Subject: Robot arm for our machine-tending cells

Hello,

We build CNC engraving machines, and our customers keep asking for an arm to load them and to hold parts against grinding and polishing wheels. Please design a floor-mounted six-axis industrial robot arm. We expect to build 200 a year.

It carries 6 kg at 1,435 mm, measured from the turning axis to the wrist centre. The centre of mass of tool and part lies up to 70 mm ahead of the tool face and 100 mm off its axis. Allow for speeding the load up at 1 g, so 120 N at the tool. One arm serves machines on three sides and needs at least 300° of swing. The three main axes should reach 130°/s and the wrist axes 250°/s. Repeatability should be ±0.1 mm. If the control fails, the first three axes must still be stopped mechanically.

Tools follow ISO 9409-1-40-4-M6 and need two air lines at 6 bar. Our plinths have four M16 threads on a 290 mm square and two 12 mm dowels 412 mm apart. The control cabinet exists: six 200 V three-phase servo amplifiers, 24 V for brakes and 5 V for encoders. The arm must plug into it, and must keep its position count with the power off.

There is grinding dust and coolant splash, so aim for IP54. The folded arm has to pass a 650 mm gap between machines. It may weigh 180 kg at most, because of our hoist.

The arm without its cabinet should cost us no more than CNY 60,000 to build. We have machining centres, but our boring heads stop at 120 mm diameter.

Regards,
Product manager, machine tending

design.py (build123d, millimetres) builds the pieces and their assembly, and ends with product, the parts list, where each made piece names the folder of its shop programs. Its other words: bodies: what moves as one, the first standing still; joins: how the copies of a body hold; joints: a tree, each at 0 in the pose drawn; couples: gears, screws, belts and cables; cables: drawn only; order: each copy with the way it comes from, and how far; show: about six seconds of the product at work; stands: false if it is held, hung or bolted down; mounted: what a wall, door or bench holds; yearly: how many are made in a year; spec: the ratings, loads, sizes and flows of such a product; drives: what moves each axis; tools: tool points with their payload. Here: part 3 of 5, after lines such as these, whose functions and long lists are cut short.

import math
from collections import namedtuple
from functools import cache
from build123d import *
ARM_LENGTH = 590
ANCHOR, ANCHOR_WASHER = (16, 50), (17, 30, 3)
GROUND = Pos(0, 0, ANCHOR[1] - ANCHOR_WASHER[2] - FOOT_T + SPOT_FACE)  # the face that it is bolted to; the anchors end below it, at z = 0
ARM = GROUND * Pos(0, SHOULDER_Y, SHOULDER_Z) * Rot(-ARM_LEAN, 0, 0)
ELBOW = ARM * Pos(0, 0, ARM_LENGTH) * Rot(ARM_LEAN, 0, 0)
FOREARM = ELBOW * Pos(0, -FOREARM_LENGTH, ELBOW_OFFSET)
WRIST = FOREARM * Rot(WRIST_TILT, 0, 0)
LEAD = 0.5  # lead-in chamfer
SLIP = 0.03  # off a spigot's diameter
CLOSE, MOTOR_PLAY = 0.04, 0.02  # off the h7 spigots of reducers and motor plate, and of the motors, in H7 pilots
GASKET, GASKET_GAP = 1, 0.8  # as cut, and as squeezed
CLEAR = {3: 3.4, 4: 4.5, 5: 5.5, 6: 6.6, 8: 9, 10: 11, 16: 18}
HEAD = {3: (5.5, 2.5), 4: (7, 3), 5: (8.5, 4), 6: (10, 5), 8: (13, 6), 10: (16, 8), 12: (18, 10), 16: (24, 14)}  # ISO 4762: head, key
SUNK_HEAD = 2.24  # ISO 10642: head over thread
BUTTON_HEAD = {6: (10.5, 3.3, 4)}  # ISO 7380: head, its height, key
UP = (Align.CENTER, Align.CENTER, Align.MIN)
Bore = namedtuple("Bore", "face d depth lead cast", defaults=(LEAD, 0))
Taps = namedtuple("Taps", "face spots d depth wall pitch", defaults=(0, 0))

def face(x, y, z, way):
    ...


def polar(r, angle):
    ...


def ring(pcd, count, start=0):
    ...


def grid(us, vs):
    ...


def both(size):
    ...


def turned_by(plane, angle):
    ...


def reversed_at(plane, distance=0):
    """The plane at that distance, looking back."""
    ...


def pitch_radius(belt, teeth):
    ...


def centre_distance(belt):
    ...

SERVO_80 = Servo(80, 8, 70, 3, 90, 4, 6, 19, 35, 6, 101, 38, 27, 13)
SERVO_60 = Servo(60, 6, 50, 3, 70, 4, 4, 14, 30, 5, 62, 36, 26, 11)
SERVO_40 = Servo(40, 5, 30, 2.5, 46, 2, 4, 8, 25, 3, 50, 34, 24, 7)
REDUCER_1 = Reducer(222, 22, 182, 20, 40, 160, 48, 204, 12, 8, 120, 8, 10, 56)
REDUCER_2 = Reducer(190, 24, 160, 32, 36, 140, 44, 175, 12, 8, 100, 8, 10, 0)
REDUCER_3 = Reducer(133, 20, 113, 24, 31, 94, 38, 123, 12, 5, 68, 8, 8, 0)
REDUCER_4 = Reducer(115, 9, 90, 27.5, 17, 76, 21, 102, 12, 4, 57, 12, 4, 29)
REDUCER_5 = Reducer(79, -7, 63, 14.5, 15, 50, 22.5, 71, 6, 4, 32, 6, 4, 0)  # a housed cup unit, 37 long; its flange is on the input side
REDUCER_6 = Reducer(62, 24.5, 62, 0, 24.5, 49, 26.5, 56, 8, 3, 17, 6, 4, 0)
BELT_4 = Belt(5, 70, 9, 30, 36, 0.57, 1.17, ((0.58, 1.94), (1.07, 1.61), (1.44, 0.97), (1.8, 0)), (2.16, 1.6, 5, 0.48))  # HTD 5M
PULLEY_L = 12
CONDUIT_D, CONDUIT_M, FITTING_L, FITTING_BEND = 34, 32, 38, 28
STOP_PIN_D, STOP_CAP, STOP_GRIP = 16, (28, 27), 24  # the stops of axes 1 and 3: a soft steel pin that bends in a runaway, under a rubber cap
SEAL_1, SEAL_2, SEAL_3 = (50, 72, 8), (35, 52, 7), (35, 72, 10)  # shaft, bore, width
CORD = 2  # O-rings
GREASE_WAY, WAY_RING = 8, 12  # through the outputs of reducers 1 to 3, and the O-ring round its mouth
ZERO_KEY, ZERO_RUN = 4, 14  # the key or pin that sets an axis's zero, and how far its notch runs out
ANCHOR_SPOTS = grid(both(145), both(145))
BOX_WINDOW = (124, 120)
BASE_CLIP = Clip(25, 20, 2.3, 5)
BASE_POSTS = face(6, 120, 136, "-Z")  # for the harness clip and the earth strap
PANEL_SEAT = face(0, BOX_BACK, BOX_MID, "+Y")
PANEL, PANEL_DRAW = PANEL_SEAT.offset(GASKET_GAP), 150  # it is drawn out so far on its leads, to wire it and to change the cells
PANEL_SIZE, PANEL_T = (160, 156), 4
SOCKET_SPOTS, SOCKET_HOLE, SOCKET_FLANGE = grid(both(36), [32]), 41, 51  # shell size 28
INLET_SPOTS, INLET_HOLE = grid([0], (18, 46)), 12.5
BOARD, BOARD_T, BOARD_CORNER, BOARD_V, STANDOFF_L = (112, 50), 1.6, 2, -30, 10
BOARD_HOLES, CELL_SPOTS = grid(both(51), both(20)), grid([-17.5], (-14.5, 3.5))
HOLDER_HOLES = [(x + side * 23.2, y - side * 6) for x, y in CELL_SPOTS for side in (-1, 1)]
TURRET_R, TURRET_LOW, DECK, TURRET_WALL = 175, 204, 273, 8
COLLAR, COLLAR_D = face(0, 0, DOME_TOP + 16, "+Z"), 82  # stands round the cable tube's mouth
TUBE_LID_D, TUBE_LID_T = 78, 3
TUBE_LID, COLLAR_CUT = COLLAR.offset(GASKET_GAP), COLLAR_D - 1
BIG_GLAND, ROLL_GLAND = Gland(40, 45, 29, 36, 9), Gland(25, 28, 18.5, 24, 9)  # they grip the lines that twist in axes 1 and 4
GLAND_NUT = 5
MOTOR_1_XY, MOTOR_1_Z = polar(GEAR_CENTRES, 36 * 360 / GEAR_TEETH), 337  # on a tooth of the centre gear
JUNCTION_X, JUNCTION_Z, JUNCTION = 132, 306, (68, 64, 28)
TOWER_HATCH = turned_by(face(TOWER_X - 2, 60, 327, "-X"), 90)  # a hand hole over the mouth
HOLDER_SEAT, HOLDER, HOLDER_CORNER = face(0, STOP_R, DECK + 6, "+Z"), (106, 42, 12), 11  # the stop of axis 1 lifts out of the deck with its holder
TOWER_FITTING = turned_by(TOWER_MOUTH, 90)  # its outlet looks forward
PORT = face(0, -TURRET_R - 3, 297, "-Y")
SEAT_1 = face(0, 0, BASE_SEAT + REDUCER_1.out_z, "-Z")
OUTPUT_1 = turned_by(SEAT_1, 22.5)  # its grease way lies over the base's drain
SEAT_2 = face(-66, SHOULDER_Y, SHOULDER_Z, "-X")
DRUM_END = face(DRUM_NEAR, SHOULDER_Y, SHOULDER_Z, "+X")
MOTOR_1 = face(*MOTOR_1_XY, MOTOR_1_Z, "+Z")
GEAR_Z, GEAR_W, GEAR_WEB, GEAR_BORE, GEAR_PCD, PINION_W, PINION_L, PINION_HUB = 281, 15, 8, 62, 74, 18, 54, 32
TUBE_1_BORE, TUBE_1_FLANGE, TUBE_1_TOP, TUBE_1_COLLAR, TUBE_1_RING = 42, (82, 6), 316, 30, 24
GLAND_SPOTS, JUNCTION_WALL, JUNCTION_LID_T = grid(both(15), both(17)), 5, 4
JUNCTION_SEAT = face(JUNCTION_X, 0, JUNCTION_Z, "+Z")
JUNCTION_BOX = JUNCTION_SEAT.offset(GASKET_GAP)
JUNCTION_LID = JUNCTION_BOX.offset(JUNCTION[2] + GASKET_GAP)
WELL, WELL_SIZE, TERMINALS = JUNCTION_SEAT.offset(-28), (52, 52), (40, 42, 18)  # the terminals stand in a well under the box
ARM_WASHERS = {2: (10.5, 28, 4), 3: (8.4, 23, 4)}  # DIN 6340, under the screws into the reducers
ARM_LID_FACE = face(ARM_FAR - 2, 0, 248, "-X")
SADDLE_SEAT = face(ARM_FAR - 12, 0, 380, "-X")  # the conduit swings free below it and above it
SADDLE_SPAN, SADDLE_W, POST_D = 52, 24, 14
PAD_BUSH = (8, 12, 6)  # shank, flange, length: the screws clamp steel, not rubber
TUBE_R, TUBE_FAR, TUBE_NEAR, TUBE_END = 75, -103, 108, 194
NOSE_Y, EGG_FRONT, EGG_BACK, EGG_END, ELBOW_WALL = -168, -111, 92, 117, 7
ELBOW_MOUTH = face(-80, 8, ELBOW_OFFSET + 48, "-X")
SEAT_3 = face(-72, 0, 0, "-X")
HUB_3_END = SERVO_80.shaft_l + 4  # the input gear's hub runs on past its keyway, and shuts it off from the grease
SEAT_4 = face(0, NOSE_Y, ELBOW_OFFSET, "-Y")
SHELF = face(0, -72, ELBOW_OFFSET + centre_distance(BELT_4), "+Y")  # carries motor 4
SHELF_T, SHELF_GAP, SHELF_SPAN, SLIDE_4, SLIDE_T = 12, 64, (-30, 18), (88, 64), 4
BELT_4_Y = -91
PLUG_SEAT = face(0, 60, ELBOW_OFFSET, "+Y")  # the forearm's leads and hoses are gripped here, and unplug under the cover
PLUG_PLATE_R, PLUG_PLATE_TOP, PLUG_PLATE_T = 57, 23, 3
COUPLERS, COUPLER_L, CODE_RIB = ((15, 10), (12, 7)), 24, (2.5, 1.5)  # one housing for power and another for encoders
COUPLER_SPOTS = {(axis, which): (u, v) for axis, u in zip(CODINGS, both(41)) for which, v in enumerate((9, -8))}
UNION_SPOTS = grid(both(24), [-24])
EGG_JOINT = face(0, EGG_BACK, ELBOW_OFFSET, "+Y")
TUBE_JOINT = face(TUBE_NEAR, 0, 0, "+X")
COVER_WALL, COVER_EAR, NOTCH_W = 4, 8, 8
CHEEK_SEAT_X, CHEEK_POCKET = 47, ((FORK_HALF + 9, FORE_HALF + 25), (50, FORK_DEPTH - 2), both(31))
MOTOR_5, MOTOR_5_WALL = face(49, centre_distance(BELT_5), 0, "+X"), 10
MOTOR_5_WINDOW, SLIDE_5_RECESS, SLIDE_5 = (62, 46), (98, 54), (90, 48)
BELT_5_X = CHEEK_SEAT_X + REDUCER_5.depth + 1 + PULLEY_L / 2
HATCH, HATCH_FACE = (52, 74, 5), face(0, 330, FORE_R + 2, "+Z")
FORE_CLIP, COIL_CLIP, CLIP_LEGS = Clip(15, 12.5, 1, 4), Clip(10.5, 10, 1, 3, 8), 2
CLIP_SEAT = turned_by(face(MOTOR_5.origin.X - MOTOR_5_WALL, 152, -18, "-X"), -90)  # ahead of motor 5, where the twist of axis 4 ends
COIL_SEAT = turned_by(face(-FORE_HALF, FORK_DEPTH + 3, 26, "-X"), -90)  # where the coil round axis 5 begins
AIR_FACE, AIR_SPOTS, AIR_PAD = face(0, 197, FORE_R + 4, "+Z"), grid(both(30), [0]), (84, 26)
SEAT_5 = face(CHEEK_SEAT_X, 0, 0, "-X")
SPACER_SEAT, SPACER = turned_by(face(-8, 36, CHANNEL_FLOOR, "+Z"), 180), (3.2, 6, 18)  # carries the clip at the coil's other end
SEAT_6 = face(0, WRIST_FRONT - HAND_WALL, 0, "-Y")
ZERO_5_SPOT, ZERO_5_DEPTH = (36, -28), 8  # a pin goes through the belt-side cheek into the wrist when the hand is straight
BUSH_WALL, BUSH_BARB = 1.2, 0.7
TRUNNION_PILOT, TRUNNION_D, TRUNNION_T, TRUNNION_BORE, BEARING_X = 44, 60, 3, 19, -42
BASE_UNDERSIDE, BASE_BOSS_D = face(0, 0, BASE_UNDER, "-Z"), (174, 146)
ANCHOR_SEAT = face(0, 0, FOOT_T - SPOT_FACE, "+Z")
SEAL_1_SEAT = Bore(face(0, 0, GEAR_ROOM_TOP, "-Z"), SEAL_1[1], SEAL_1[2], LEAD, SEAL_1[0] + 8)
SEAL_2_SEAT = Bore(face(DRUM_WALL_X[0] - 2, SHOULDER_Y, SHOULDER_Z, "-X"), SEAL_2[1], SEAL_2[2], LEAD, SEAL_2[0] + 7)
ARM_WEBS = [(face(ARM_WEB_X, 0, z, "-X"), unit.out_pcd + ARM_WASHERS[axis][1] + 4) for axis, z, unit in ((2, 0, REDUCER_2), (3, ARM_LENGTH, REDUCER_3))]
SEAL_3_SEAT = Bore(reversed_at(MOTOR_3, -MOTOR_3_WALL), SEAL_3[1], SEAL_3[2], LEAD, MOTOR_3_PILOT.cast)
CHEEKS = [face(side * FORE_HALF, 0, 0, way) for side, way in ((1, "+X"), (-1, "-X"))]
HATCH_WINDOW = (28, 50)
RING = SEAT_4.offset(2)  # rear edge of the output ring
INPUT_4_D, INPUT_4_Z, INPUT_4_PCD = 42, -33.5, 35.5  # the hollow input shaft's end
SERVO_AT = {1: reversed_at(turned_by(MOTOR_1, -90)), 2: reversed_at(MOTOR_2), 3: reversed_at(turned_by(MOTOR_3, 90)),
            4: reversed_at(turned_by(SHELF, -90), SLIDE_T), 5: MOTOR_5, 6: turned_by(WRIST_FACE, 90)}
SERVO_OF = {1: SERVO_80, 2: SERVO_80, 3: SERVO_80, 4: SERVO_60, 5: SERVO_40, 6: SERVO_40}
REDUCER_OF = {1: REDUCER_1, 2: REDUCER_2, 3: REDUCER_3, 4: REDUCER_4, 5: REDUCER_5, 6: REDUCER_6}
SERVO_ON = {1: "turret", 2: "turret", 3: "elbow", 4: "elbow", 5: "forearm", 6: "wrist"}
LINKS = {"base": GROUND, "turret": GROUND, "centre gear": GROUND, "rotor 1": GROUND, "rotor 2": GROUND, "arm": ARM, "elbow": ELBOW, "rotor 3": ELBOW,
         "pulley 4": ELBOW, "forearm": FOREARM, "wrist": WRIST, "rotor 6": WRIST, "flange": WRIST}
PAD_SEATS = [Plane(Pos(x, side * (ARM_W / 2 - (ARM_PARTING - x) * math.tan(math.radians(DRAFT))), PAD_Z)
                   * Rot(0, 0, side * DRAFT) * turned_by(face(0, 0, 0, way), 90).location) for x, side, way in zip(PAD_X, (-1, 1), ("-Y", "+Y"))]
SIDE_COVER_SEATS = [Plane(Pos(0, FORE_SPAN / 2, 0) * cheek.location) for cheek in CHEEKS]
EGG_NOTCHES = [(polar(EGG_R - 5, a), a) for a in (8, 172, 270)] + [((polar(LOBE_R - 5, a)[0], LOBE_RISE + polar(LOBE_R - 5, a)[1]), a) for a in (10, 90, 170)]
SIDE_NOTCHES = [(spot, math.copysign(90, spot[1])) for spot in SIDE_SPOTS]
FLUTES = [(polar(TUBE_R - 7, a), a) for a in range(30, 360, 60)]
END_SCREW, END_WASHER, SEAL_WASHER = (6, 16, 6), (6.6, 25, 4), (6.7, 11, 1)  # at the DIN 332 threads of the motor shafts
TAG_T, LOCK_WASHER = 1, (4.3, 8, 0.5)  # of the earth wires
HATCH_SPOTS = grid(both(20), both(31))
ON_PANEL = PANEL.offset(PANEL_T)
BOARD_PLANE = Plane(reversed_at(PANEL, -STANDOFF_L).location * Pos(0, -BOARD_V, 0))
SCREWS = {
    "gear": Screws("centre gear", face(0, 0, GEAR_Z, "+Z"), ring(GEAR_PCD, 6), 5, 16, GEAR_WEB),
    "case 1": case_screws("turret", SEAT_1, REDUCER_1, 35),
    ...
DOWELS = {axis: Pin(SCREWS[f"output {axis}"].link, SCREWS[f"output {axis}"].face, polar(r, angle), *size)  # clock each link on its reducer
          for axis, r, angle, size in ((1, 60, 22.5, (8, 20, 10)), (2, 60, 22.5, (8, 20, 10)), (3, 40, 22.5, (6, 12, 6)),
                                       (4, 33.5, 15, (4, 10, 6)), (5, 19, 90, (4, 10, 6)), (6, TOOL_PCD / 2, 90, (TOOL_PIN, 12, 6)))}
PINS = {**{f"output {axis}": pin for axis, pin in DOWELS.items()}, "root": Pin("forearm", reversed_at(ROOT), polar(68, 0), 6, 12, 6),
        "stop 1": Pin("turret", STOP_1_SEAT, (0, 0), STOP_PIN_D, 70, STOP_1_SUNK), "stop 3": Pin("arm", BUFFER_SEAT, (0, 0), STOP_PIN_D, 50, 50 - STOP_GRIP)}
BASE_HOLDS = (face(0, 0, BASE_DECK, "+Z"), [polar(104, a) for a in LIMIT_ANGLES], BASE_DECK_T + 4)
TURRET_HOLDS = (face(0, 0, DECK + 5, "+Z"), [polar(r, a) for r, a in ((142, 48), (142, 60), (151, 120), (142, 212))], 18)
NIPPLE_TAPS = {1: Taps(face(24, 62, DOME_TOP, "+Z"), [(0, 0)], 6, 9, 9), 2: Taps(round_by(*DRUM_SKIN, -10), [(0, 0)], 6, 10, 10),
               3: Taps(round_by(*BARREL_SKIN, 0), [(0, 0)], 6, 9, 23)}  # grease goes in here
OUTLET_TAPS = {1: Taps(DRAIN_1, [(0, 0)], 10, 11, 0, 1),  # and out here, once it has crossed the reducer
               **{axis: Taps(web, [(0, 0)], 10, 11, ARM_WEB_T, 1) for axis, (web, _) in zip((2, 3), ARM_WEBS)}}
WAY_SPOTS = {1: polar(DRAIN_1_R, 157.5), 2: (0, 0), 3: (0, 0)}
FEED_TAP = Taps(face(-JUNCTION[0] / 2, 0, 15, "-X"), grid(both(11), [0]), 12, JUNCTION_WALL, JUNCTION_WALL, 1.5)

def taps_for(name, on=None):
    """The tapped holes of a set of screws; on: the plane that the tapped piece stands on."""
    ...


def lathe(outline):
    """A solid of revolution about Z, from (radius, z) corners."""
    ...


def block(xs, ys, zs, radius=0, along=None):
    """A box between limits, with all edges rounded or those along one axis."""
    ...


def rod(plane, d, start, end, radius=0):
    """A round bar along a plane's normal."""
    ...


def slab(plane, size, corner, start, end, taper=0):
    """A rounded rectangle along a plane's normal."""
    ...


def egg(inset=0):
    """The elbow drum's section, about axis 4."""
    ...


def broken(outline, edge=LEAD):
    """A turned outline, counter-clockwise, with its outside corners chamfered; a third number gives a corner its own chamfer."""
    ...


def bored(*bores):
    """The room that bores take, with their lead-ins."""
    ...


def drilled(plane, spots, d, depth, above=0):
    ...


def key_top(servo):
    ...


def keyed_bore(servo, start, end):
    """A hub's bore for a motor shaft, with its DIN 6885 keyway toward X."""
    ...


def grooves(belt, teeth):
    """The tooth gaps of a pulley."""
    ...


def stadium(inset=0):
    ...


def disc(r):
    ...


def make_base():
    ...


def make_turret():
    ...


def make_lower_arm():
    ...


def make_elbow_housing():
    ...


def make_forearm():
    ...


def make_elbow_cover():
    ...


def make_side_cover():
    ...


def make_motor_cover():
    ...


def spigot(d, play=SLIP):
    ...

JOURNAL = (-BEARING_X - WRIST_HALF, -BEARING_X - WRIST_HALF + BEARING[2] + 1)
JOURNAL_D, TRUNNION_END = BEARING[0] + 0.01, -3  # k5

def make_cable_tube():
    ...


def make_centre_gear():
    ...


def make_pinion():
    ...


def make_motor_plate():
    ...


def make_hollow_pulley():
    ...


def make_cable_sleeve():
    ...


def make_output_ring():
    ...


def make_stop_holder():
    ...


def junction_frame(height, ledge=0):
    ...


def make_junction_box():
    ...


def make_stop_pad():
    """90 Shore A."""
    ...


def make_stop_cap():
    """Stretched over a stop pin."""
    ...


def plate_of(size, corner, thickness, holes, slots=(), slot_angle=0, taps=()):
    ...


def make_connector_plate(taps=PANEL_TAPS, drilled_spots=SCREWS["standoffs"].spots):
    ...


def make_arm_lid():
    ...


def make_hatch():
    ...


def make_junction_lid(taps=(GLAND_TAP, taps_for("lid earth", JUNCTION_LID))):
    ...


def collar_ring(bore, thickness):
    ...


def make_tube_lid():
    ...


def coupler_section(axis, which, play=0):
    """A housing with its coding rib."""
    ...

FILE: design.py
def make_plug_plate():
    with BuildPart() as plate:
        with BuildSketch() as outline:
            Circle(PLUG_PLATE_R)
            split(bisect_by=Plane.XZ.offset(-PLUG_PLATE_TOP), keep=Keep.TOP)
            fillet(outline.vertices().group_by(Axis.Y)[-1], 4)
            for line, spot in COUPLER_SPOTS.items():
                add(Pos(*spot) * coupler_section(*line, 0.4), mode=Mode.SUBTRACT)
            for spots, d in (([(0, 0)], ROLL_GLAND.m + 0.5), (UNION_SPOTS, INLET_HOLE), (SCREWS["plug plate"].spots, CLEAR[4])):
                with Locations(*spots):
                    Circle(d / 2, mode=Mode.SUBTRACT)
        extrude(amount=PLUG_PLATE_T)
    return plate.part


def make_motor_slide_4(taps=(taps_for("motor 4", SHELF),)):
    return plate_of(SLIDE_4, 16, SLIDE_T, [([(0, 0)], SERVO_60.pilot + 0.2)], SCREWS["slide 4"].spots, 90, taps)


def make_motor_slide_5(taps=(taps_for("motor 5", MOTOR_5),)):
    return plate_of(SLIDE_5, 6, SLIDE_T, [([(0, 0)], SERVO_40.pilot + 0.2)], SCREWS["slide 5"].spots, 0, taps)


def gasket_of(outline, inside, places):
    with BuildPart() as gasket:
        with BuildSketch():
            add(inside)
            for spot, angle in places:
                with Locations(Pos(*spot) * Rot(0, 0, angle) * Pos(5, 0)):
                    SlotCenterToCenter(10, 12, mode=Mode.SUBTRACT)
        window = extrude(amount=GASKET, mode=Mode.PRIVATE)
        extrude(outline, amount=GASKET, dir=(0, 0, 1))
        add(window, mode=Mode.SUBTRACT)
        with Locations(*[spot for spot, _ in places]):
            Hole(CLEAR[4] / 2)
    return gasket.part


def make_side_gasket():
    return gasket_of(stadium(), stadium(COVER_WALL + 1), SIDE_NOTCHES)


def make_elbow_gasket():
    return gasket_of(egg(0.7), egg(ELBOW_WALL), EGG_NOTCHES)


def make_junction_gasket():
    return junction_frame(GASKET)


def make_motor_gasket():
    return gasket_of(disc(TUBE_R - 1), disc(TUBE_R - ELBOW_WALL - 1), FLUTES)


def window_gasket(size, window, corner, spots):
    with BuildPart() as gasket:
        add(plate_of(size, 6, GASKET, spots))
        add(slab(Plane.XY, window, corner, 0, GASKET), mode=Mode.SUBTRACT)
    return gasket.part


def make_hatch_gasket():
    return window_gasket(HATCH, HATCH_WINDOW, 6, [(HATCH_SPOTS, CLEAR[4])])


def make_panel_gasket():
    return window_gasket(PANEL_SIZE, [size + 6 for size in BOX_WINDOW], 10, [(SCREWS["panel"].spots, CLEAR[5])])


def make_tube_gasket():
    return collar_ring(SEAL_1_SEAT.cast, GASKET)


def make_battery_board():
    return plate_of(BOARD, BOARD_CORNER, BOARD_T, [(BOARD_HOLES, 3.2), (HOLDER_HOLES, 2.6)])


# ---------------------------------------------------------------- bought: servo motors, the flange on z = 0 and the shaft toward Z
def servo_section(servo, shrink=0):
    """Square, with a channel at each corner for the flange screws."""
    channel = HEAD[servo.m][0] + 1.5
    with BuildSketch() as section:
        RectangleRounded(servo.side - shrink, servo.side - shrink, 2)
        with PolarLocations(servo.pcd / 2 + channel, 4, 45):
            RectangleRounded(3 * channel, channel, channel / 2 - 0.1, mode=Mode.SUBTRACT)
    return section.sketch


def servo_socket(servo, which):
    """The mouth of the power-and-brake socket (0) or the encoder's (1), in the motor's coordinates."""
    return Vector(servo.side / 2 + servo.plug - 2 * which, 0, -servo.stator - (0.5 * servo.brake, servo.brake + 0.5 * servo.encoder)[which])


def plugged(servo, which):
    """A socket with its keyed plug."""
    x, _, z = servo_socket(servo, which)
    wide = servo.plug * (1 - 0.2 * which)
    return block((servo.side / 2 - 8, x), both(wide), (z - 0.8 * wide, z + 0.8 * wide), 1.5)


def rotor_sizes(servo):
    """Magnets, brake disc and code disc: diameter and span."""
    brake_mid, code = -servo.stator - servo.brake / 2, -servo.stator - servo.brake - servo.encoder / 3
    return [(0.5 * servo.side, 12 - servo.stator, -servo.flange - 10), (0.6 * servo.side, brake_mid - 2, brake_mid + 2), (0.45 * servo.side, code - 1, code + 1)]


def rotor_room(servo):
    magnets, disc_, code = rotor_sizes(servo)
    return [rod(Plane.XY, d + 1, low - 0.2, high + 0.2) for d, low, high in (magnets, disc_, code)] + [rod(Plane.XY, servo.shaft + 4.1, code[1], 10)]


def make_servo_stator(servo):
    with BuildPart() as stator:
        add(slab(Plane.XY, (servo.side, servo.side), servo.side / 10, -servo.flange, 0))
        extrude(servo_section(servo), amount=servo.stator, dir=(0, 0, -1))
        Cylinder(spigot(servo.pilot, MOTOR_PLAY), servo.pilot_h, align=UP)
        chamfer(stator.edges().group_by(Axis.Z)[-1], 0.3)
        for z in (-servo.flange - 0.12 * servo.stator, -0.88 * servo.stator):  # seams of the end shields
            add(block(both(servo.side), both(servo.side), (z - 0.5, z + 0.5)) - slab(Plane.XY, (servo.side - 1.5, servo.side - 1.5), 1, z - 1, z + 1), mode=Mode.SUBTRACT)
        with Locations(*ring(servo.pcd, servo.bolts, 45)):
            Hole(CLEAR[servo.m] / 2)
        for room in rotor_room(servo):
            add(room, mode=Mode.SUBTRACT)
    return stator.part


def make_servo_brake(servo):
    with BuildPart() as brake:
        extrude(Plane.XY.offset(-servo.stator) * servo_section(servo, 1), amount=servo.brake, dir=(0, 0, -1))
        add(plugged(servo, 0))
        for room in rotor_room(servo):
            add(room, mode=Mode.SUBTRACT)
    return brake.part


def make_servo_encoder(servo):
    with BuildPart() as encoder:
        with BuildSketch(Plane.XY.offset(-servo.stator - servo.brake)):
            RegularPolygon(0.43 * servo.side, 8, major_radius=False, rotation=22.5)
        extrude(amount=-servo.encoder)
        chamfer(encoder.edges().group_by(Axis.Z)[0], servo.side / 20)
        add(plugged(servo, 1))
        for room in rotor_room(servo):
            add(room, mode=Mode.SUBTRACT)
    return encoder.part


SHAFT_TAPS = {SERVO_80: END_SCREW[:2], SERVO_40: (3, 8)}  # thread and depth in the shaft's end


def make_servo_rotor(servo):
    with BuildPart() as rotor:
        add(rod(Plane.XY, servo.shaft + 4, rotor_sizes(servo)[2][1], servo.pilot_h + 1))
        add([rod(Plane.XY, *size) for size in rotor_sizes(servo)])
        Cylinder(servo.shaft / 2, servo.shaft_l, align=UP)
        chamfer(rotor.edges().group_by(Axis.Z)[-1], LEAD)
        add(block((0, key_top(servo)), both(servo.key / 2), (servo.pilot_h + 3, servo.shaft_l - 2)))
        if servo in SHAFT_TAPS:
            add(drilled(Plane.XY.offset(servo.shaft_l), [(0, 0)], *SHAFT_TAPS[servo]), mode=Mode.SUBTRACT)
    return rotor.part


# ---------------------------------------------------------------- bought: reducers, their seat on z = 0 and the output toward Z
RUN = 0.1  # between the parts of a unit
O_RING_Z = -8


def race_of(unit):
    return unit.out_d / 2 + min(4, (unit.body_d - unit.out_d) / 12), unit.height - 0.5 * (unit.height + unit.depth), unit.height - 3


def make_reducer_case(unit, start=0, o_ring=False, closed=0):
    r, low, high = race_of(unit)
    with BuildPart() as case:
        add(rod(Plane.XY, unit.body_d - CLOSE, -unit.depth, unit.height))
        chamfer(case.edges().filter_by(GeomType.CIRCLE), LEAD)
        if unit.flange_d > unit.body_d:
            add(rod(Plane.XY, unit.flange_d, 0, unit.flange_t))
        add(rod(Plane.XY, unit.out_d + 2 * RUN, -unit.depth + (3 if closed else 0), unit.height), mode=Mode.SUBTRACT)
        add(rod(Plane.XY, 2 * (r + RUN), low - RUN, high + RUN), mode=Mode.SUBTRACT)
        if closed:
            Hole(closed / 2 + RUN)
        if o_ring:
            add(rod(Plane.XY, unit.body_d + 2, O_RING_Z - 0.68 * CORD, O_RING_Z + 0.68 * CORD) - rod(Plane.XY, unit.body_d - 1.6 * CORD, -unit.depth, 0), mode=Mode.SUBTRACT)
        with Locations(*ring(unit.pcd, unit.n, start)):
            Hole(CLEAR[unit.m] / 2)
    return case.part


def output_taps(unit):
    return Taps(Plane.XY.offset(unit.out_z), ring(unit.out_pcd, unit.out_n), unit.out_m, 6.5 if unit == REDUCER_6 else {4: 10, 8: 15.5, 10: 18}[unit.out_m])


def input_race(axis, play=0):
    r, end = CORE[axis][0] / 2, CORE[axis][1]
    return lathe([(r - 1, end - 12 - play), (r + 2 + play, end - 12 - play), (r + 2 + play, end - 6 + play), (r - 1, end - 6 + play)])


def make_reducer_output(axis, centre_hole=0):
    unit, (core_d, core_top), dowel = REDUCER_OF[axis], CORE[axis], DOWELS[axis]
    gap = 1.5 if axis in (2, 3) else RUN  # grease passes round the input gear
    r, low, high = race_of(unit)
    taps = output_taps(unit)
    with BuildPart() as output:
        add(rod(Plane.XY, unit.out_d - SLIP, 3.5 - unit.depth, unit.out_z))
        chamfer(output.edges().group_by(Axis.Z)[-1], LEAD)
        add(rod(Plane.XY, 2 * r, low, high))
        add(rod(Plane.XY, core_d + 2 * gap, -unit.depth, core_top + gap), mode=Mode.SUBTRACT)
        if unit.bore:
            Hole(unit.bore / 2)
            add([input_race(axis, RUN), *bored(Bore(taps.face, unit.bore, 2, 1))], mode=Mode.SUBTRACT)
        if centre_hole:
            Hole(centre_hole / 2)
        if axis in WAY_SPOTS:
            with Locations((*WAY_SPOTS[axis], unit.out_z)):
                CounterBoreHole(GREASE_WAY / 2, WAY_RING / 2 + CORD, 0.75 * CORD)
        add(drilled(taps.face, taps.spots, taps.d, taps.depth) + drilled(taps.face, [dowel.spot], dowel.d, dowel.sunk), mode=Mode.SUBTRACT)
    return output.part


CORE = {1: (68, 10), 2: (24, -14), 3: (24, 0), 4: (35, 15), 5: (24, 7), 6: (36, 18.5)}  # diameter and end of each input, inside the output
HUB_6_D = 20  # runs in the seal at the back of reducer 6
SLEEVE_1_END = SEAT_1.origin.Z - GEAR_Z
INPUT_1_TAPS = Taps(reversed_at(Plane.XY, SLEEVE_1_END), SCREWS["gear"].spots, 5, 11)
INPUT_4_TAPS = Taps(reversed_at(Plane.XY, INPUT_4_Z), SCREWS["pulley 4"].spots, 3, 6.5)


def make_reducer_1_input():
    bore, neck, step, (core_d, end) = REDUCER_1.bore / 2, GEAR_PCD / 2 + 6, -REDUCER_1.depth - 2, CORE[1]
    with BuildPart() as sleeve:
        add(lathe([(bore, SLEEVE_1_END - 4), (GEAR_BORE / 2, SLEEVE_1_END - 4), (GEAR_BORE / 2, SLEEVE_1_END), (neck, SLEEVE_1_END),
                   (neck, step), (core_d / 2, step), (core_d / 2, end), (bore, end)]))
        add(input_race(1))
        add(drilled(INPUT_1_TAPS.face, INPUT_1_TAPS.spots, INPUT_1_TAPS.d, INPUT_1_TAPS.depth), mode=Mode.SUBTRACT)
    return sleeve.part


def make_input_gear(axis, seat, hub_d, hub_end):
    """A reducer's input gear or wave generator, bored for its motor, in the motor's coordinates."""
    servo, (core_d, core_end) = SERVO_OF[axis], CORE[axis]
    start, end = servo.pilot_h + 1, (seat.origin - SERVO_AT[axis].origin).length + core_end
    with BuildPart() as gear:
        add(lathe(broken([(0, start), (hub_d / 2, start), (hub_d / 2, hub_end, 1), (core_d / 2, hub_end), (core_d / 2, end), (0, end)])))
        add(keyed_bore(servo, start, servo.shaft_l + 0.5), mode=Mode.SUBTRACT)
        if end > servo.shaft_l + 0.5:  # its end screw is sunk
            screw = SCREWS[f"input {axis}"]
            with Locations((0, 0, end)):
                CounterBoreHole(CLEAR[screw.d] / 2, HEAD[screw.d][0] / 2 + 1, end - servo.shaft_l - screw.grip + SEAL_WASHER[2])
    return gear.part


def make_reducer_4_input():
    bore, step, (core_d, end) = REDUCER_4.bore / 2, -REDUCER_4.depth - 0.5, CORE[4]
    with BuildPart() as shaft:
        add(lathe([(bore, INPUT_4_Z), (INPUT_4_D / 2, INPUT_4_Z), (INPUT_4_D / 2, step), (core_d / 2, step), (core_d / 2, end), (bore, end)]))
        add(input_race(4))
        add(drilled(INPUT_4_TAPS.face, INPUT_4_TAPS.spots, INPUT_4_TAPS.d, INPUT_4_TAPS.depth), mode=Mode.SUBTRACT)
    return shaft.part


def make_reducer_5_input():
    end = CHEEK_SEAT_X - BELT_5_X - PULLEY_L / 2
    with BuildPart() as shaft:
        add([rod(Plane.XY, SERVO_40.shaft, end, 0), rod(Plane.XY, SERVO_40.shaft + 4, end + PULLEY_L, 0), rod(Plane.XY, CORE[5][0], 3.5 - REDUCER_5.depth, CORE[5][1])])
        add(block((0, key_top(SERVO_40)), both(SERVO_40.key / 2), (end + 1, end + PULLEY_L - 1)))
    return shaft.part


# ---------------------------------------------------------------- bought: belts and pulleys
def set_screw_of(servo):
    return (4, 10) if servo == SERVO_60 else (3, 4)


def make_timing_pulley(belt, teeth, servo):
    r = pitch_radius(belt, teeth) - belt.land
    with BuildPart() as pulley:
        Cylinder(r, PULLEY_L - 2)
        extrude(grooves(belt, teeth), amount=PULLEY_L, both=True, mode=Mode.SUBTRACT)
        add([rod(Plane.XY, 2 * r + 4, side * (PULLEY_L / 2 - 1), side * PULLEY_L / 2) for side in (-1, 1)])
        add(keyed_bore(servo, -PULLEY_L, PULLEY_L), mode=Mode.SUBTRACT)
        add(rod(Plane.YZ, set_screw_of(servo)[0], 0, r + 1), mode=Mode.SUBTRACT)
    return pulley.part


def make_timing_belt(belt):
    """Round the small pulley at the origin and the large one along X."""
    small, large, span = pitch_radius(belt, belt.small), pitch_radius(belt, belt.large), centre_distance(belt)
    lean = math.asin((large - small) / span)
    wrap, run = small * (math.pi / 2 - lean), span * math.cos(lean)

    def at(s, out):
        """s along the upper half, from the far side of the small pulley."""
        turn = math.pi - min(s, wrap) / small - max(s - wrap - run, 0) / large
        share = min(max((s - wrap) / run, 0), 1)
        r = small + (large - small) * share + out
        return span * share + r * math.cos(turn), r * math.sin(turn)

    tooth = [(-along, deep) for along, deep in belt.tooth[::-1]] + list(belt.tooth)
    half = belt.pitch * belt.teeth / 2
    upper = [at(s, -belt.land - deep) for k in range(belt.teeth // 2 + 1) for along, deep in tooth if 0 <= (s := k * belt.pitch + along) <= half]
    back = [at(s, belt.back) for s in (0, wrap, wrap + run, half)]
    flip = lambda p: (p[0], -p[1])
    with BuildPart() as loop:
        with BuildSketch():
            with BuildLine():
                ThreePointArc(flip(back[1]), back[0], back[1])
                Line(back[1], back[2])
                ThreePointArc(back[2], back[3], flip(back[2]))
                Line(flip(back[2]), flip(back[1]))
            make_face()
            Polygon(*map(flip, upper), *upper[::-1], align=None, mode=Mode.SUBTRACT)
        extrude(amount=belt.width / 2, both=True)
    return loop.part


# ---------------------------------------------------------------- bought: small parts
def make_cap_screw(d, length):
    head, key = HEAD[d]
    with BuildPart() as screw:
        tip = min(0.12 * d, 0.6)
        add(lathe([(0, -length), (d / 2 - tip, -length), (d / 2, tip - length), (d / 2, 0), (head / 2, 0), (head / 2, 0.9 * d), (0.45 * head, d), (0, d)]))
        with BuildSketch(Plane.XY.offset(d)):
            RegularPolygon(key / 2, 6, major_radius=False)
        extrude(amount=-0.55 * d, mode=Mode.SUBTRACT)
    return screw.part


def make_countersunk_screw(d, length):
    head, tip = SUNK_HEAD * d, 0.1 * d
    with BuildPart() as screw:
        add(lathe([(0, -length), (d / 2 - tip, -length), (d / 2, tip - length), (d / 2, (d - head) / 2), (head / 2, 0), (0, 0)]))
        with BuildSketch():
            RegularPolygon(HEAD[d - 1][1] / 2, 6, major_radius=False)
        extrude(amount=-0.4 * d, mode=Mode.SUBTRACT)
    return screw.part


def make_button_screw(d, length):
    (head, height, key), tip, rim = BUTTON_HEAD[d], 0.1 * d, 0.5
    with BuildPart() as screw:
        with BuildSketch(Plane.XZ):
            with BuildLine():
                side = Polyline((0.6 * key, height), (0, height), (0, -length), (d / 2 - tip, -length), (d / 2, tip - length), (d / 2, 0), (head / 2, 0), (head / 2, rim))
                RadiusArc(side @ 0, side @ 1, d)
            make_face()
        revolve(axis=Axis.Z)
        with BuildSketch(Plane.XY.offset(height)):
            RegularPolygon(key / 2, 6, major_radius=False)
        extrude(amount=-0.35 * d, mode=Mode.SUBTRACT)
    return screw.part


def make_set_screw(d, length):
    with BuildPart() as screw:
        add(lathe([(0, -length), (0.38 * d, -length), (d / 2, 0.12 * d - length), (d / 2, 0), (0, 0)]))
        with BuildSketch():
            RegularPolygon(d / 4, 6, major_radius=False)
        extrude(amount=-length / 2.5, mode=Mode.SUBTRACT)
    return screw.part


def make_pin(d, length):
    return lathe(broken([(0, 0), (d / 2, 0), (d / 2, length), (0, length)], 0.1 * d))


def make_washer(bore, outside, thickness):
    return lathe([(bore / 2, 0), (outside / 2, 0), (outside / 2, thickness), (bore / 2, thickness)])


def make_o_ring(bore):
    with BuildPart() as cord:
        Torus((bore + CORD) / 2, CORD / 2)
    return cord.part


def make_shaft_seal(shaft, bore, width):
    """The air side on z = 0, the lip toward the grease."""
    r, h = shaft / 2, (bore - shaft) / 2
    rim = [(0.93, 0), (1, 0.1), (1, 0.9), (0.93, 1), (0.76, 1), (0.72, 0.95), (0.72, 0.28)]
    lip = [(0.3, 0.28), (0.25, 0.42), (0.36, 0.6), (0.36, 0.88), (0.3, 0.95), (0.23, 0.95), (0, 0.72), (0.2, 0.28), (0.22, 0)]
    return lathe([(r + a * h, b * width) for a, b in rim] + [(r + a * width, b * width) for a, b in lip])


def fitting(outline, flats=0, span=None):
    """A turned fitting with a hexagon."""
    with BuildPart() as part:
        add(lathe(outline))
        with BuildSketch(Plane.XY.offset(span[0])):
            RegularPolygon(flats / 2, 6, major_radius=False)
            Circle(flats / 2 - 1, mode=Mode.SUBTRACT)
        extrude(amount=span[1] - span[0])
    return part.part


# Each line is an axis with its power-and-brake lead (0) or its encoder lead (1), or an air hose. Leads are screened robot cable with ETFE cores.
LINE_D = {**{(axis, 0): 6.5 if axis < 4 else 5.5 for axis in SERVO_OF}, **{(axis, 1): 5 for axis in SERVO_OF}, ("air", 0): 4, ("air", 1): 4}
BUNDLE = {**dict(zip([(3, 0), (4, 0), (5, 0)], ring(7.4, 3, 160))),  # where each lies in the harness
          **{line: polar(10, angle) for line, angle in (((2, 0), -18), ((2, 1), 19), ((1, 1), 50), ((1, 0), 87), (("air", 0), 120), ((3, 1), 149),
                                                        ((4, 1), 181), ((5, 1), 213), ((6, 1), 245), ((6, 0), 278), (("air", 1), 308))}}
LONG_LINES = [line for line in BUNDLE if line[0] not in (1, 2)]
ROLL_BUNDLE = dict(zip([(6, 1), (6, 0), (5, 0), (5, 1), ("air", 0), ("air", 1)], ring(12, 6)))  # and where in axis 4
FITTING_CLOCK = 57  # the lay of the bundle where it enters the elbow
FITTING_STUD = [(13, -10), (CONDUIT_M / 2, -10), (CONDUIT_M / 2, 0), (19.5, 0)]
FITTING_SOCKET = [(19.5, 10), (20.5, 12), (20.5, FITTING_L - 4), (19, FITTING_L), (CONDUIT_D / 2 + 0.3, FITTING_L), (CONDUIT_D / 2 + 0.3, 12), (13, 12)]
FITTING_OUTLET = face(FITTING_BEND - 10, 0, 8 + FITTING_BEND, "+X")


def insert_for(lines, d, start, end, lay=BUNDLE):
    """A split rubber insert, with a hole that grips each line."""
    with BuildPart() as insert:
        with BuildSketch(Plane.XY.offset(start)):
            Circle(d / 2)
            for line in lines:
                with Locations(lay[line]):
                    Circle(LINE_D[line] / 2, mode=Mode.SUBTRACT)
        extrude(amount=end - start)
    return insert.part


def make_conduit_fitting():
    with BuildPart() as straight:
        add(fitting(FITTING_STUD + FITTING_SOCKET, 40, (0, 8)))
        add(mirror(insert_for(LONG_LINES, 28, -8, 2), Plane.XZ, mode=Mode.PRIVATE))
    return straight.part


def make_multiple_gland(size, lay):
    r, flat, bore, top = size.m / 2, size.flats / 2, size.bore / 2, size.height
    hexagon, dome = 0.24 * top, 0.36 * top
    with BuildPart() as gland:
        add(fitting([(bore + 1, -size.stud), (r, -size.stud), (r, 0), (flat - 0.5, 0), (flat - 0.5, hexagon), (r, hexagon), (r, dome), (flat - 0.1, dome),
                     (flat - 0.1, top - 5), (bore + 2.5, top), (bore, top), (bore, dome + 1), (bore + 1, dome + 1)], size.flats, (0, hexagon)))
        add(insert_for(lay, size.bore + 1, dome + 1, top - 2, lay))
    return gland.part


def make_gland_nut(size):
    return fitting([(size.m / 2, 0), (size.flats / 2, 0), (size.flats / 2, GLAND_NUT), (size.m / 2, GLAND_NUT)], size.flats + 1, (0, GLAND_NUT))


def make_conduit_elbow():
    with BuildPart() as bend:
        add(fitting(FITTING_STUD + [(19.5, 8), (13, 8)], 40, (0, 8)))
        with BuildSketch(Plane.XY.offset(8)):
            Circle(17)
            Circle(13, mode=Mode.SUBTRACT)
        revolve(axis=Axis((FITTING_BEND, 0, 8), (0, 1, 0)), revolution_arc=90)
        add(FITTING_OUTLET * lathe([(13, 10), *FITTING_SOCKET]))
    return bend.part


GLAND_H = 22


def make_gland():
    return fitting([(3.5, -8), (6, -8), (6, 0), (7, 0), (7, 3.5), (6, 3.5), (6, 5.5), (7.4, 5.5), (7.4, 17), (6, GLAND_H), (3.5, GLAND_H)], 15, (7, 16))


def make_grease_nipple():
    return fitting([(0, -5.5), (3, -5.5), (3, 0), (3, 4), (2.2, 4.5), (2.2, 6), (3.2, 8), (2.6, 10), (0, 10)], 7, (0.5, 4))


def socket_plug(outline, key):
    with BuildPart() as plug:
        add(lathe(outline))
        with BuildSketch(Plane.XY.offset(outline[-1][1])):
            RegularPolygon(key / 2, 6, major_radius=False)
        extrude(amount=-key, mode=Mode.SUBTRACT)
    return plug.part


def make_grease_plug():
    return socket_plug([(0, -8), (5, -8), (5, 0), (7, 0), (7, 2.5), (6.5, 3), (0, 3)], 5)


def make_outlet_plug():
    return socket_plug([(0, -8), (4.5, -8), (5, -7.5), (5, 0), (0, 0)], 5)


def make_deck_plug():
    return lathe([(0, -8), (3.2, -8), (3.6, 0), (0, 0)])


def make_zero_plug():
    return lathe([(0, -6), (ZERO_KEY / 2 - 0.1, -6), (ZERO_KEY / 2 + 0.5, 6), (0, 6)])


def make_pad_bush():
    (shank, flange, length), bore = PAD_BUSH, 6.4
    return lathe([(bore / 2, 0), (shank / 2, 0), (shank / 2, length - 1), (flange / 2, length - 1), (flange / 2, length), (bore / 2, length)])


def make_p_clip(size):
    with BuildPart() as clip:
        with BuildSketch(Plane.XZ):
            with Locations((-size.m - 1, 0)):
                Rectangle(size.reach + size.m + 1, CLIP_LEGS, align=Align.MIN)
            with Locations((size.reach, size.d / 2 + size.wall)):
                Circle(size.d / 2 + size.wall - 0.1)
                Circle(size.d / 2, mode=Mode.SUBTRACT)
        extrude(amount=size.width / 2, both=True)
        Hole(CLEAR[size.m] / 2)
    return clip.part

def make_coupler(axis, which):
    """Both halves, mated; its flange sits on z = 0, and a catch on each side springs out behind the plate."""
    (width, height), length, back = COUPLERS[which], COUPLER_L, -PLUG_PLATE_T - 0.1
    with BuildPart() as coupler:
        extrude(coupler_section(axis, which), amount=length / 2, both=True)
        add(slab(Plane.XY, (width + 3, height + 2), 0.5, 0, 1.5))
        for side in (-1, 1):
            with BuildSketch(Plane.XZ):
                Polygon(*[(side * u, v) for u, v in ((width / 2, back), (width / 2, back - 3), (width / 2 + 0.7, back))][::side], align=None)
            extrude(amount=2, both=True)
            add(block((side * (width / 2 - 2), side * (width / 2 - 0.8)), both(height), (-length, -0.5)), mode=Mode.SUBTRACT)
    return coupler.part


AIR_ELBOW_H = 9


def make_air_elbow():
    with BuildPart() as elbow:
        add(fitting([(0, -8), (5, -8), (5, 0), (6, 0), (6, 2.5), (0, 2.5)], 13, (0, 2.5)))
        add([rod(Plane.XY, 13, 2, AIR_ELBOW_H + 6.5, 3), rod(face(0, 0, AIR_ELBOW_H, "-Y"), 12, 0, 15, 1)])
        add([rod(Plane.XY, 4.2, -8, AIR_ELBOW_H + 1), rod(face(0, 0, AIR_ELBOW_H, "-Y"), 8, 0, 15)], mode=Mode.SUBTRACT)
    return elbow.part


def make_air_collar():
    with BuildPart() as collar:
        add(face(0, -15, AIR_ELBOW_H, "-Y") * lathe([(3, -6), (4, -6), (4, 0), (5.75, 0), (5.75, 2.5), (3, 2.5)]))
    return collar.part


def make_bulkhead_union(tube):
    return fitting([(2.1, -14), (6, -14), (6, 0), (6.5, 0), (6.5, 12), (tube / 2, 12), (tube / 2, 2), (2.1, 2)], 14, (0, 4))


def make_inlet_nut():
    return fitting([(6, 0), (8.5, 0), (8.5, 6), (6, 6)], 18, (0, 6))


def make_cable_bush():
    r, bore, end = TRUNNION_BORE / 2 - 0.05, TRUNNION_BORE / 2 - BUSH_WALL, TRUNNION_END - JOURNAL[1] - 0.2
    with BuildPart() as bush:
        add(lathe([(bore, end - 2), (r - 0.4, end - 2), (r + BUSH_BARB, end), (r, end), (r, 0), (r + 2, 0), (r + 2, 1.5), (bore + 1, 1.5), (bore, 0.5)]))
        with Locations((0, 0, end - 2)), PolarLocations(r, 6):  # slits between the catches
            Box(6, 1.5, 12, align=UP, mode=Mode.SUBTRACT)
    return bush.part


def make_terminal_block():
    screws = SCREWS["terminals"]
    with BuildPart() as terminals:
        add(slab(Plane.XY, TERMINALS, 4, 0, TERMINALS[2]))
        add(block(both(TERMINALS[0] / 2), both(1), (0, TERMINALS[2] + 12)))  # parts the motor's phases from the low-voltage poles
        with Locations(*[(*spot, TERMINALS[2]) for spot in screws.spots]):
            CounterBoreHole(CLEAR[screws.d] / 2, 4, TERMINALS[2] - screws.grip)
    return terminals.part


def make_socket(*circles):
    with BuildPart() as socket:
        add(slab(Plane.XY, (SOCKET_FLANGE, SOCKET_FLANGE), 4, 0, 3))
        add(lathe([(0, -14), (SOCKET_HOLE / 2 - 0.3, -14), (SOCKET_HOLE / 2 - 0.3, 1), (22, 1), (22, 22), (19, 22), (19, 8), (0, 8)]))
        add(block(both(1.5), (17, 20), (7, 21)))  # key
        add(drilled(Plane.XY.offset(18), [spot for circle in circles for spot in ring(*circle)], 1.6, 11))
        add(drilled(Plane.XY.offset(3), grid(both(20), both(20)), CLEAR[3], 3), mode=Mode.SUBTRACT)
    return socket.part


def make_standoff():
    with BuildPart() as post:
        with BuildSketch():
            RegularPolygon(2.75, 6, major_radius=False)
        extrude(amount=STANDOFF_L)
        Hole(1.5)
    return post.part


def make_earth_tag():
    with BuildPart() as tag:
        add([make_washer(*LOCK_WASHER[:2], TAG_T), block((3, 10), both(2), (0, TAG_T))])
        add(rod(face(9, 0, 2.2, "+X"), 4.4, 0, 7))
    return tag.part


def make_saddle():
    r, t = CONDUIT_D / 2, SCREWS["saddle"].grip
    with BuildPart() as saddle:
        with BuildSketch(Plane.XZ):
            with Locations((0, t / 2)):
                Rectangle(SADDLE_SPAN + 12, t)
            SlotCenterToCenter(2 * r, 2 * (r + t), rotation=90)
            SlotCenterToCenter(2 * r, 2 * r, rotation=90, mode=Mode.SUBTRACT)
            split(bisect_by=Plane.XZ, keep=Keep.BOTTOM)
        extrude(amount=SADDLE_W / 2, both=True)
        with GridLocations(SADDLE_SPAN, 0, 2, 1):
            Hole(CLEAR[5] / 2)
    return saddle.part


# ---------------------------------------------------------------- where the pieces stand
def on(link, plane, spots=((0, 0),)):
    """Places on a face of a link."""
    return [LINKS[link] * plane.location * Pos(*spot) for spot in spots]


def motor_place(axis):
    return LINKS[SERVO_ON[axis]] * SERVO_AT[axis].location


def screw_places(d, length, countersunk=False, button=False):
    return [place for s in SCREWS.values() if (s.d, s.length, s.countersunk, s.button) == (d, length, countersunk, button) for place in on(s.link, s.face.offset(s.grip), s.spots)]


def pin_places(d, length):
    return [place for pin in PINS.values() if (pin.d, pin.length) == (d, length) for place in on(pin.link, pin.face.offset(-pin.sunk), [pin.spot])]


def set_screw_place(pulley, servo):
    """Its tip bears on the key."""
    return pulley * face(key_top(servo) + set_screw_of(servo)[1], 0, 0, "+X").location


CASE_AT = {1: GROUND * SEAT_1.location, 2: GROUND * SEAT_2.location, 3: ELBOW * SEAT_3.location, 4: ELBOW * SEAT_4.location, 5: FOREARM * SEAT_5.location, 6: WRIST * SEAT_6.location}
PULLEY_4_AT = motor_place(4) * Pos(0, 0, SERVO_AT[4].origin.Y - BELT_4_Y)
PULLEY_5_AT = motor_place(5) * Pos(0, 0, BELT_5_X - MOTOR_5.origin.X)
WHEEL_5_AT = CASE_AT[5] * Pos(0, 0, CHEEK_SEAT_X - BELT_5_X)
SOCKETS_AT, TUBE_AT = on("base", ON_PANEL, SOCKET_SPOTS), GROUND * reversed_at(BASE_UNDERSIDE).location
TAG_TURNS = {"earth": (180, 0), "base earth": (-90,), "box earth": (180,), "lid earth": (180,)}
EARTHS_AT = [place * Rot(0, 0, turn) for name, turns in TAG_TURNS.items() for place, turn in zip(on(*SCREWS[name][:3]), turns)]
BASE_CLIP_SEAT = turned_by(BASE_POSTS.shift_origin(BASE_POSTS.from_local_coords(SCREWS["base clip"].spots[0])), 90)
WRIST_CLIP_SEAT = SPACER_SEAT.offset(SPACER[2])
DECK_PLUGS_AT = on("turret", Plane.XY.offset(DECK + 1), TURRET_HOLDS[1]) + on("turret", HOLDER_SEAT.offset(HOLDER[2])) + on("base", *BASE_HOLDS[:2])
CAPS_AT = [on(pin.link, pin.face.offset(pin.length - pin.sunk - STOP_GRIP))[0] for pin in (PINS["stop 1"], PINS["stop 3"])]
OUTLETS_AT = [LINKS[link] * OUTLET_TAPS[axis].face.location for axis, link in ((1, "base"), (2, "arm"), (3, "arm"))]
WAYS_AT = [on(DOWELS[axis].link, DOWELS[axis].face.offset(-0.375 * CORD), [spot])[0] for axis, spot in WAY_SPOTS.items()]
GLANDS_AT = on("turret", JUNCTION_LID.offset(JUNCTION_LID_T), GLAND_SPOTS) + on("turret", Plane(JUNCTION_BOX.location * FEED_TAP.face.location), FEED_TAP.spots)
ON_PLUG_PLATE = PLUG_SEAT.offset(PLUG_PLATE_T)
COUPLER_AT = dict(zip(COUPLER_SPOTS, on("elbow", ON_PLUG_PLATE, COUPLER_SPOTS.values())))
GEAR_AT = GROUND * Pos(0, 0, GEAR_Z)
PINION_AT = GROUND * Pos(*MOTOR_1_XY, MOTOR_1_Z - SERVO_80.pilot_h - 1 - PINION_L)
BEARING_AT = FOREARM * face(BEARING_X, 0, 0, "-X").location
PILOT_RING = {axis: REDUCER_OF[axis].body_d - 3 for axis in (1, 2, 3)}
TUBE_RING, MOTOR_RING = REDUCER_1.bore - 2 * CORD, SERVO_80.pilot - 2 * CORD

if __name__ == "__main__":
    stator, brake, encoder, rotor = (make(SERVO_80) for make in (make_servo_stator, make_servo_brake, make_servo_encoder, make_servo_rotor))
    small_stator, small_brake, small_encoder, small_rotor = (make(SERVO_40) for make in (make_servo_stator, make_servo_brake, make_servo_encoder, make_servo_rotor))
    side_cover, side_gasket, stop_pad, hatch, junction_gasket = make_side_cover(), make_side_gasket(), make_stop_pad(), make_hatch(), make_junction_gasket()
    stop_cap, pad_bush, deck_plug, outlet_plug, seal_washer = make_stop_cap(), make_pad_bush(), make_deck_plug(), make_outlet_plug(), make_washer(*SEAL_WASHER)
    air_inlet, hose_union, inlet_nut, standoff, gland = make_bulkhead_union(6), make_bulkhead_union(4.2), make_inlet_nut(), make_standoff(), make_gland()
    air_elbow, air_collar, nipple = make_air_elbow(), make_air_collar(), make_grease_nipple()
    way_ring, small_set_screw, hatch_gasket, coil_clip = make_o_ring(WAY_RING), make_set_screw(*set_screw_of(SERVO_40)), make_hatch_gasket(), make_p_clip(COIL_CLIP)
    earth_tag, lock_washer, arm_washer = make_earth_tag(), make_washer(*LOCK_WASHER), {axis: make_washer(*size) for axis, size in ARM_WASHERS.items()}
    pin = {(p.d, p.length): make_pin(p.d, p.length) for p in PINS.values()}
    anchor, anchor_washer, sunk_screw, button_screw = make_cap_screw(*ANCHOR), make_washer(*ANCHOR_WASHER), make_countersunk_screw(4, 10), make_button_screw(6, 16)
    screw = {(s.d, s.length): make_cap_screw(s.d, s.length) for s in SCREWS.values()}
    assembly = Compound(children=[
        GROUND * make_base(),  # Base-1
        *[place * anchor_washer for place in on("base", ANCHOR_SEAT, ANCHOR_SPOTS)],  # Anchor washer
        *[place * anchor for place in on("base", ANCHOR_SEAT.offset(ANCHOR_WASHER[2]), ANCHOR_SPOTS)],  # Anchor screw
        GROUND * PANEL.location * make_connector_plate(),  # Connector plate-1
        GROUND * PANEL_SEAT.location * make_panel_gasket(),  # Panel gasket-1
        SOCKETS_AT[0] * make_socket((27, 16), (14, 9), (0, 1)),  # Signal socket-1
        SOCKETS_AT[1] * make_socket((29, 18), (19.4, 12), (9.7, 6), (0, 1)),  # Power socket-1
        *[place * air_inlet for place in on("base", ON_PANEL, INLET_SPOTS)],  # Air inlet
        *[place * inlet_nut for place in on("base", PANEL.offset(-6), INLET_SPOTS) + on("elbow", PLUG_SEAT.offset(-6), UNION_SPOTS)],  # Inlet nut
        *[place * lock_washer for place in EARTHS_AT + on("turret", TUBE_LID.offset(TUBE_LID_T), SCREWS["tube lid"].spots)],  # Lock washer
        *[place * Pos(0, 0, LOCK_WASHER[2]) * earth_tag for place in EARTHS_AT],  # Earth tag
        GROUND * BASE_CLIP_SEAT.location * make_p_clip(BASE_CLIP),  # Harness clip-1
        *[place * standoff for place in on("base", BOARD_PLANE.offset(-STANDOFF_L), BOARD_HOLES)],  # Standoff
        GROUND * BOARD_PLANE.location * make_battery_board(),  # Battery board-1
        TUBE_AT * make_cable_tube(),  # Cable tube-1
        TUBE_AT * Pos(0, 0, TUBE_1_RING) * make_o_ring(TUBE_RING),  # Tube O-ring-1
        GROUND * make_turret(),  # Turret-1
        CASE_AT[1] * make_reducer_case(REDUCER_1, o_ring=True),  # Reducer 1 case-1
        GROUND * OUTPUT_1.location * make_reducer_output(1),  # Reducer 1 output-1
        CASE_AT[1] * make_reducer_1_input(),  # Reducer 1 input-1
        CASE_AT[1] * Pos(0, 0, O_RING_Z) * make_o_ring(PILOT_RING[1]),  # Reducer 1 O-ring-1
        GEAR_AT * make_centre_gear(),  # Centre gear-1
        PINION_AT * make_pinion(),  # Pinion-1
        PINION_AT * Pos(0, 0, -END_WASHER[2]) * make_washer(*END_WASHER),  # Pinion washer-1
        GROUND * SEAL_1_SEAT.face.offset(-SEAL_1[2]).location * make_shaft_seal(*SEAL_1),  # Tube seal-1
        GROUND * COLLAR.location * make_tube_gasket(),  # Tube gasket-1
        GROUND * TUBE_LID.location * make_tube_lid(),  # Tube lid-1
        GROUND * TUBE_LID.offset(TUBE_LID_T).location * make_multiple_gland(BIG_GLAND, BUNDLE),  # Harness gland-1
        GROUND * TUBE_LID.offset(-GLAND_NUT).location * make_gland_nut(BIG_GLAND),  # Gland nut-1
        GROUND * HOLDER_SEAT.location * make_stop_holder(),  # Stop holder-1
        *[place * stop_cap for place in CAPS_AT],  # Stop cap
        *[place * deck_plug for place in DECK_PLUGS_AT],  # Deck plug
        GROUND * PORT.location * make_grease_plug(),  # Grease plug-1
        GROUND * JUNCTION_BOX.location * make_junction_box(),  # Junction box-1
        GROUND * JUNCTION_LID.location * make_junction_lid(),  # Junction lid-1
        *[GROUND * plane.location * junction_gasket for plane in (JUNCTION_SEAT, JUNCTION_BOX.offset(JUNCTION[2]))],  # Junction gasket
        GROUND * WELL.location * make_terminal_block(),  # Terminal block-1
        *[place * gland for place in GLANDS_AT],  # Gland
        *[motor_place(axis) * stator for axis in (1, 2, 3)],  # Servo 80 stator
        *[motor_place(axis) * brake for axis in (1, 2, 3)],  # Servo 80 brake
        *[motor_place(axis) * encoder for axis in (1, 2, 3)],  # Servo 80 encoder
        *[place * rotor for place in (GROUND * reversed_at(MOTOR_1).location, motor_place(2), motor_place(3))],  # Servo 80 rotor
        motor_place(1) * Pos(0, 0, SERVO_80.pilot_h + 0.375 * CORD) * make_o_ring(MOTOR_RING),  # Motor O-ring-1
        CASE_AT[2] * make_reducer_case(REDUCER_2, o_ring=True),  # Reducer 2 case-1
        ARM * face(SEAT_2.origin.X, 0, 0, "-X").location * make_reducer_output(2),  # Reducer 2 output-1
        motor_place(2) * make_input_gear(2, SEAT_2, SEAL_2[0], 112),  # Reducer 2 input-1
        CASE_AT[2] * Pos(0, 0, O_RING_Z) * make_o_ring(PILOT_RING[2]),  # Reducer 2 O-ring-1
        GROUND * SEAL_2_SEAT.face.offset(-SEAL_2[2]).location * make_shaft_seal(*SEAL_2),  # Input seal-1
        GROUND * DRUM_END.location * make_motor_plate(),  # Motor plate-1
        *[place * seal_washer for axis in (2, 3) for place in on(f"rotor {axis}", SCREWS[f"input {axis}"].face.offset(END_SCREW[2] - SEAL_WASHER[2]))],  # Seal washer
        *[LINKS[SERVO_ON[axis]] * taps.face.location * nipple for axis, taps in NIPPLE_TAPS.items()],  # Grease nipple
        *[place * outlet_plug for place in OUTLETS_AT],  # Outlet plug
        *[place * way_ring for place in WAYS_AT],  # Outlet O-ring
        GROUND * TOWER_FITTING.location * make_conduit_elbow(),  # Conduit elbow-1
        ELBOW * turned_by(ELBOW_MOUTH, FITTING_CLOCK).location * make_conduit_fitting(),  # Conduit fitting-1
        ARM * make_lower_arm(),  # Lower arm-1
        ARM * ARM_LID_FACE.location * make_arm_lid(),  # Arm lid-1
        *[ARM * seat.location * stop_pad for seat in PAD_SEATS],  # Stop pad
        *[place * pad_bush for seat in PAD_SEATS for place in on("arm", seat, SCREWS["front pad"].spots)],  # Pad bush
        ARM * SADDLE_SEAT.location * make_saddle(),  # Saddle-1
        *[place * arm_washer[2] for place in on("arm", ARM_WEBS[0][0], SCREWS["output 2"].spots)],  # Washer M10
        *[place * arm_washer[3] for place in on("arm", ARM_WEBS[1][0], SCREWS["output 3"].spots)],  # Washer M8
        ELBOW * make_elbow_housing(),  # Elbow housing-1
        CASE_AT[3] * make_reducer_case(REDUCER_3, o_ring=True),  # Reducer 3 case-1
        ARM * face(SEAT_3.origin.X, 0, ARM_LENGTH, "-X").location * make_reducer_output(3),  # Reducer 3 output-1
        motor_place(3) * make_input_gear(3, SEAT_3, SEAL_3[0], HUB_3_END),  # Reducer 3 input-1
        ELBOW * SEAL_3_SEAT.face.offset(-SEAL_3[2]).location * make_shaft_seal(*SEAL_3),  # Elbow seal-1
        CASE_AT[3] * Pos(0, 0, O_RING_Z) * make_o_ring(PILOT_RING[3]),  # Reducer 3 O-ring-1
        ELBOW * TUBE_JOINT.location * make_motor_gasket(),  # Motor gasket-1
        ELBOW * TUBE_JOINT.offset(GASKET_GAP).location * make_motor_cover(),  # Motor cover-1
        CASE_AT[4] * make_reducer_case(REDUCER_4),  # Reducer 4 case-1
        CASE_AT[4] * make_reducer_output(4),  # Reducer 4 output-1
        CASE_AT[4] * make_reducer_4_input(),  # Reducer 4 input-1
        ELBOW * SCREWS["pulley 4"].face.location * make_hollow_pulley(),  # Hollow pulley-1
        ELBOW * SHELF.location * make_motor_slide_4(),  # Motor slide 4-1
        motor_place(4) * make_servo_stator(SERVO_60),  # Servo 60 stator-1
        motor_place(4) * make_servo_brake(SERVO_60),  # Servo 60 brake-1
        motor_place(4) * make_servo_encoder(SERVO_60),  # Servo 60 encoder-1
        motor_place(4) * make_servo_rotor(SERVO_60),  # Servo 60 rotor-1
        PULLEY_4_AT * make_timing_pulley(BELT_4, BELT_4.small, SERVO_60),  # Motor pulley 4-1
        set_screw_place(PULLEY_4_AT, SERVO_60) * make_set_screw(*set_screw_of(SERVO_60)),  # Set screw M4-1
        PULLEY_4_AT * make_timing_belt(BELT_4),  # Belt 4-1
        ELBOW * PLUG_SEAT.location * make_plug_plate(),  # Plug plate-1
        COUPLER_AT[5, 0] * make_coupler(5, 0),  # Power coupler 5-1
        COUPLER_AT[6, 0] * make_coupler(6, 0),  # Power coupler 6-1
        COUPLER_AT[5, 1] * make_coupler(5, 1),  # Signal coupler 5-1
        COUPLER_AT[6, 1] * make_coupler(6, 1),  # Signal coupler 6-1
        ELBOW * ON_PLUG_PLATE.location * make_multiple_gland(ROLL_GLAND, ROLL_BUNDLE),  # Elbow gland-1
        ELBOW * PLUG_SEAT.offset(-GLAND_NUT).location * make_gland_nut(ROLL_GLAND),  # Elbow gland nut-1
        *[place * hose_union for place in on("elbow", ON_PLUG_PLATE, UNION_SPOTS)],  # Hose union
        ELBOW * EGG_JOINT.location * make_elbow_gasket(),  # Elbow gasket-1
        ELBOW * EGG_JOINT.offset(GASKET_GAP).location * make_elbow_cover(),  # Elbow cover-1
        ELBOW * RING.location * make_output_ring(),  # Output ring-1
        FOREARM * reversed_at(SCREWS["sleeve"].face).location * make_cable_sleeve(),  # Cable sleeve-1
        FOREARM * make_forearm(),  # Forearm-1
        FOREARM * CLIP_SEAT.location * make_p_clip(FORE_CLIP),  # Lead clip-1
        *[place * coil_clip for place in on("forearm", COIL_SEAT) + on("wrist", WRIST_CLIP_SEAT)],  # Coil clip
        WRIST * SPACER_SEAT.location * make_washer(*SPACER),  # Clip spacer-1
        on("forearm", CHEEKS[0], [ZERO_5_SPOT])[0] * make_zero_plug(),  # Zero plug-1
        *[place * hatch_gasket for place in on("forearm", HATCH_FACE) + on("turret", TOWER_HATCH)],  # Hatch gasket
        *[place * Pos(0, 0, GASKET_GAP) * hatch for place in on("forearm", HATCH_FACE) + on("turret", TOWER_HATCH)],  # Hatch
        *[place * air_elbow for place in on("forearm", AIR_FACE, AIR_SPOTS)],  # Air elbow
        *[place * air_collar for place in on("forearm", AIR_FACE, AIR_SPOTS)],  # Air collar
        *[FOREARM * seat.location * side_gasket for seat in SIDE_COVER_SEATS],  # Side gasket
        *[FOREARM * seat.offset(GASKET_GAP).location * side_cover for seat in SIDE_COVER_SEATS],  # Side cover
        FOREARM * MOTOR_5.location * make_motor_slide_5(),  # Motor slide 5-1
        *[motor_place(axis) * small_stator for axis in (5, 6)],  # Servo 40 stator
        *[motor_place(axis) * small_brake for axis in (5, 6)],  # Servo 40 brake
        *[motor_place(axis) * small_encoder for axis in (5, 6)],  # Servo 40 encoder
        *[motor_place(axis) * small_rotor for axis in (5, 6)],  # Servo 40 rotor
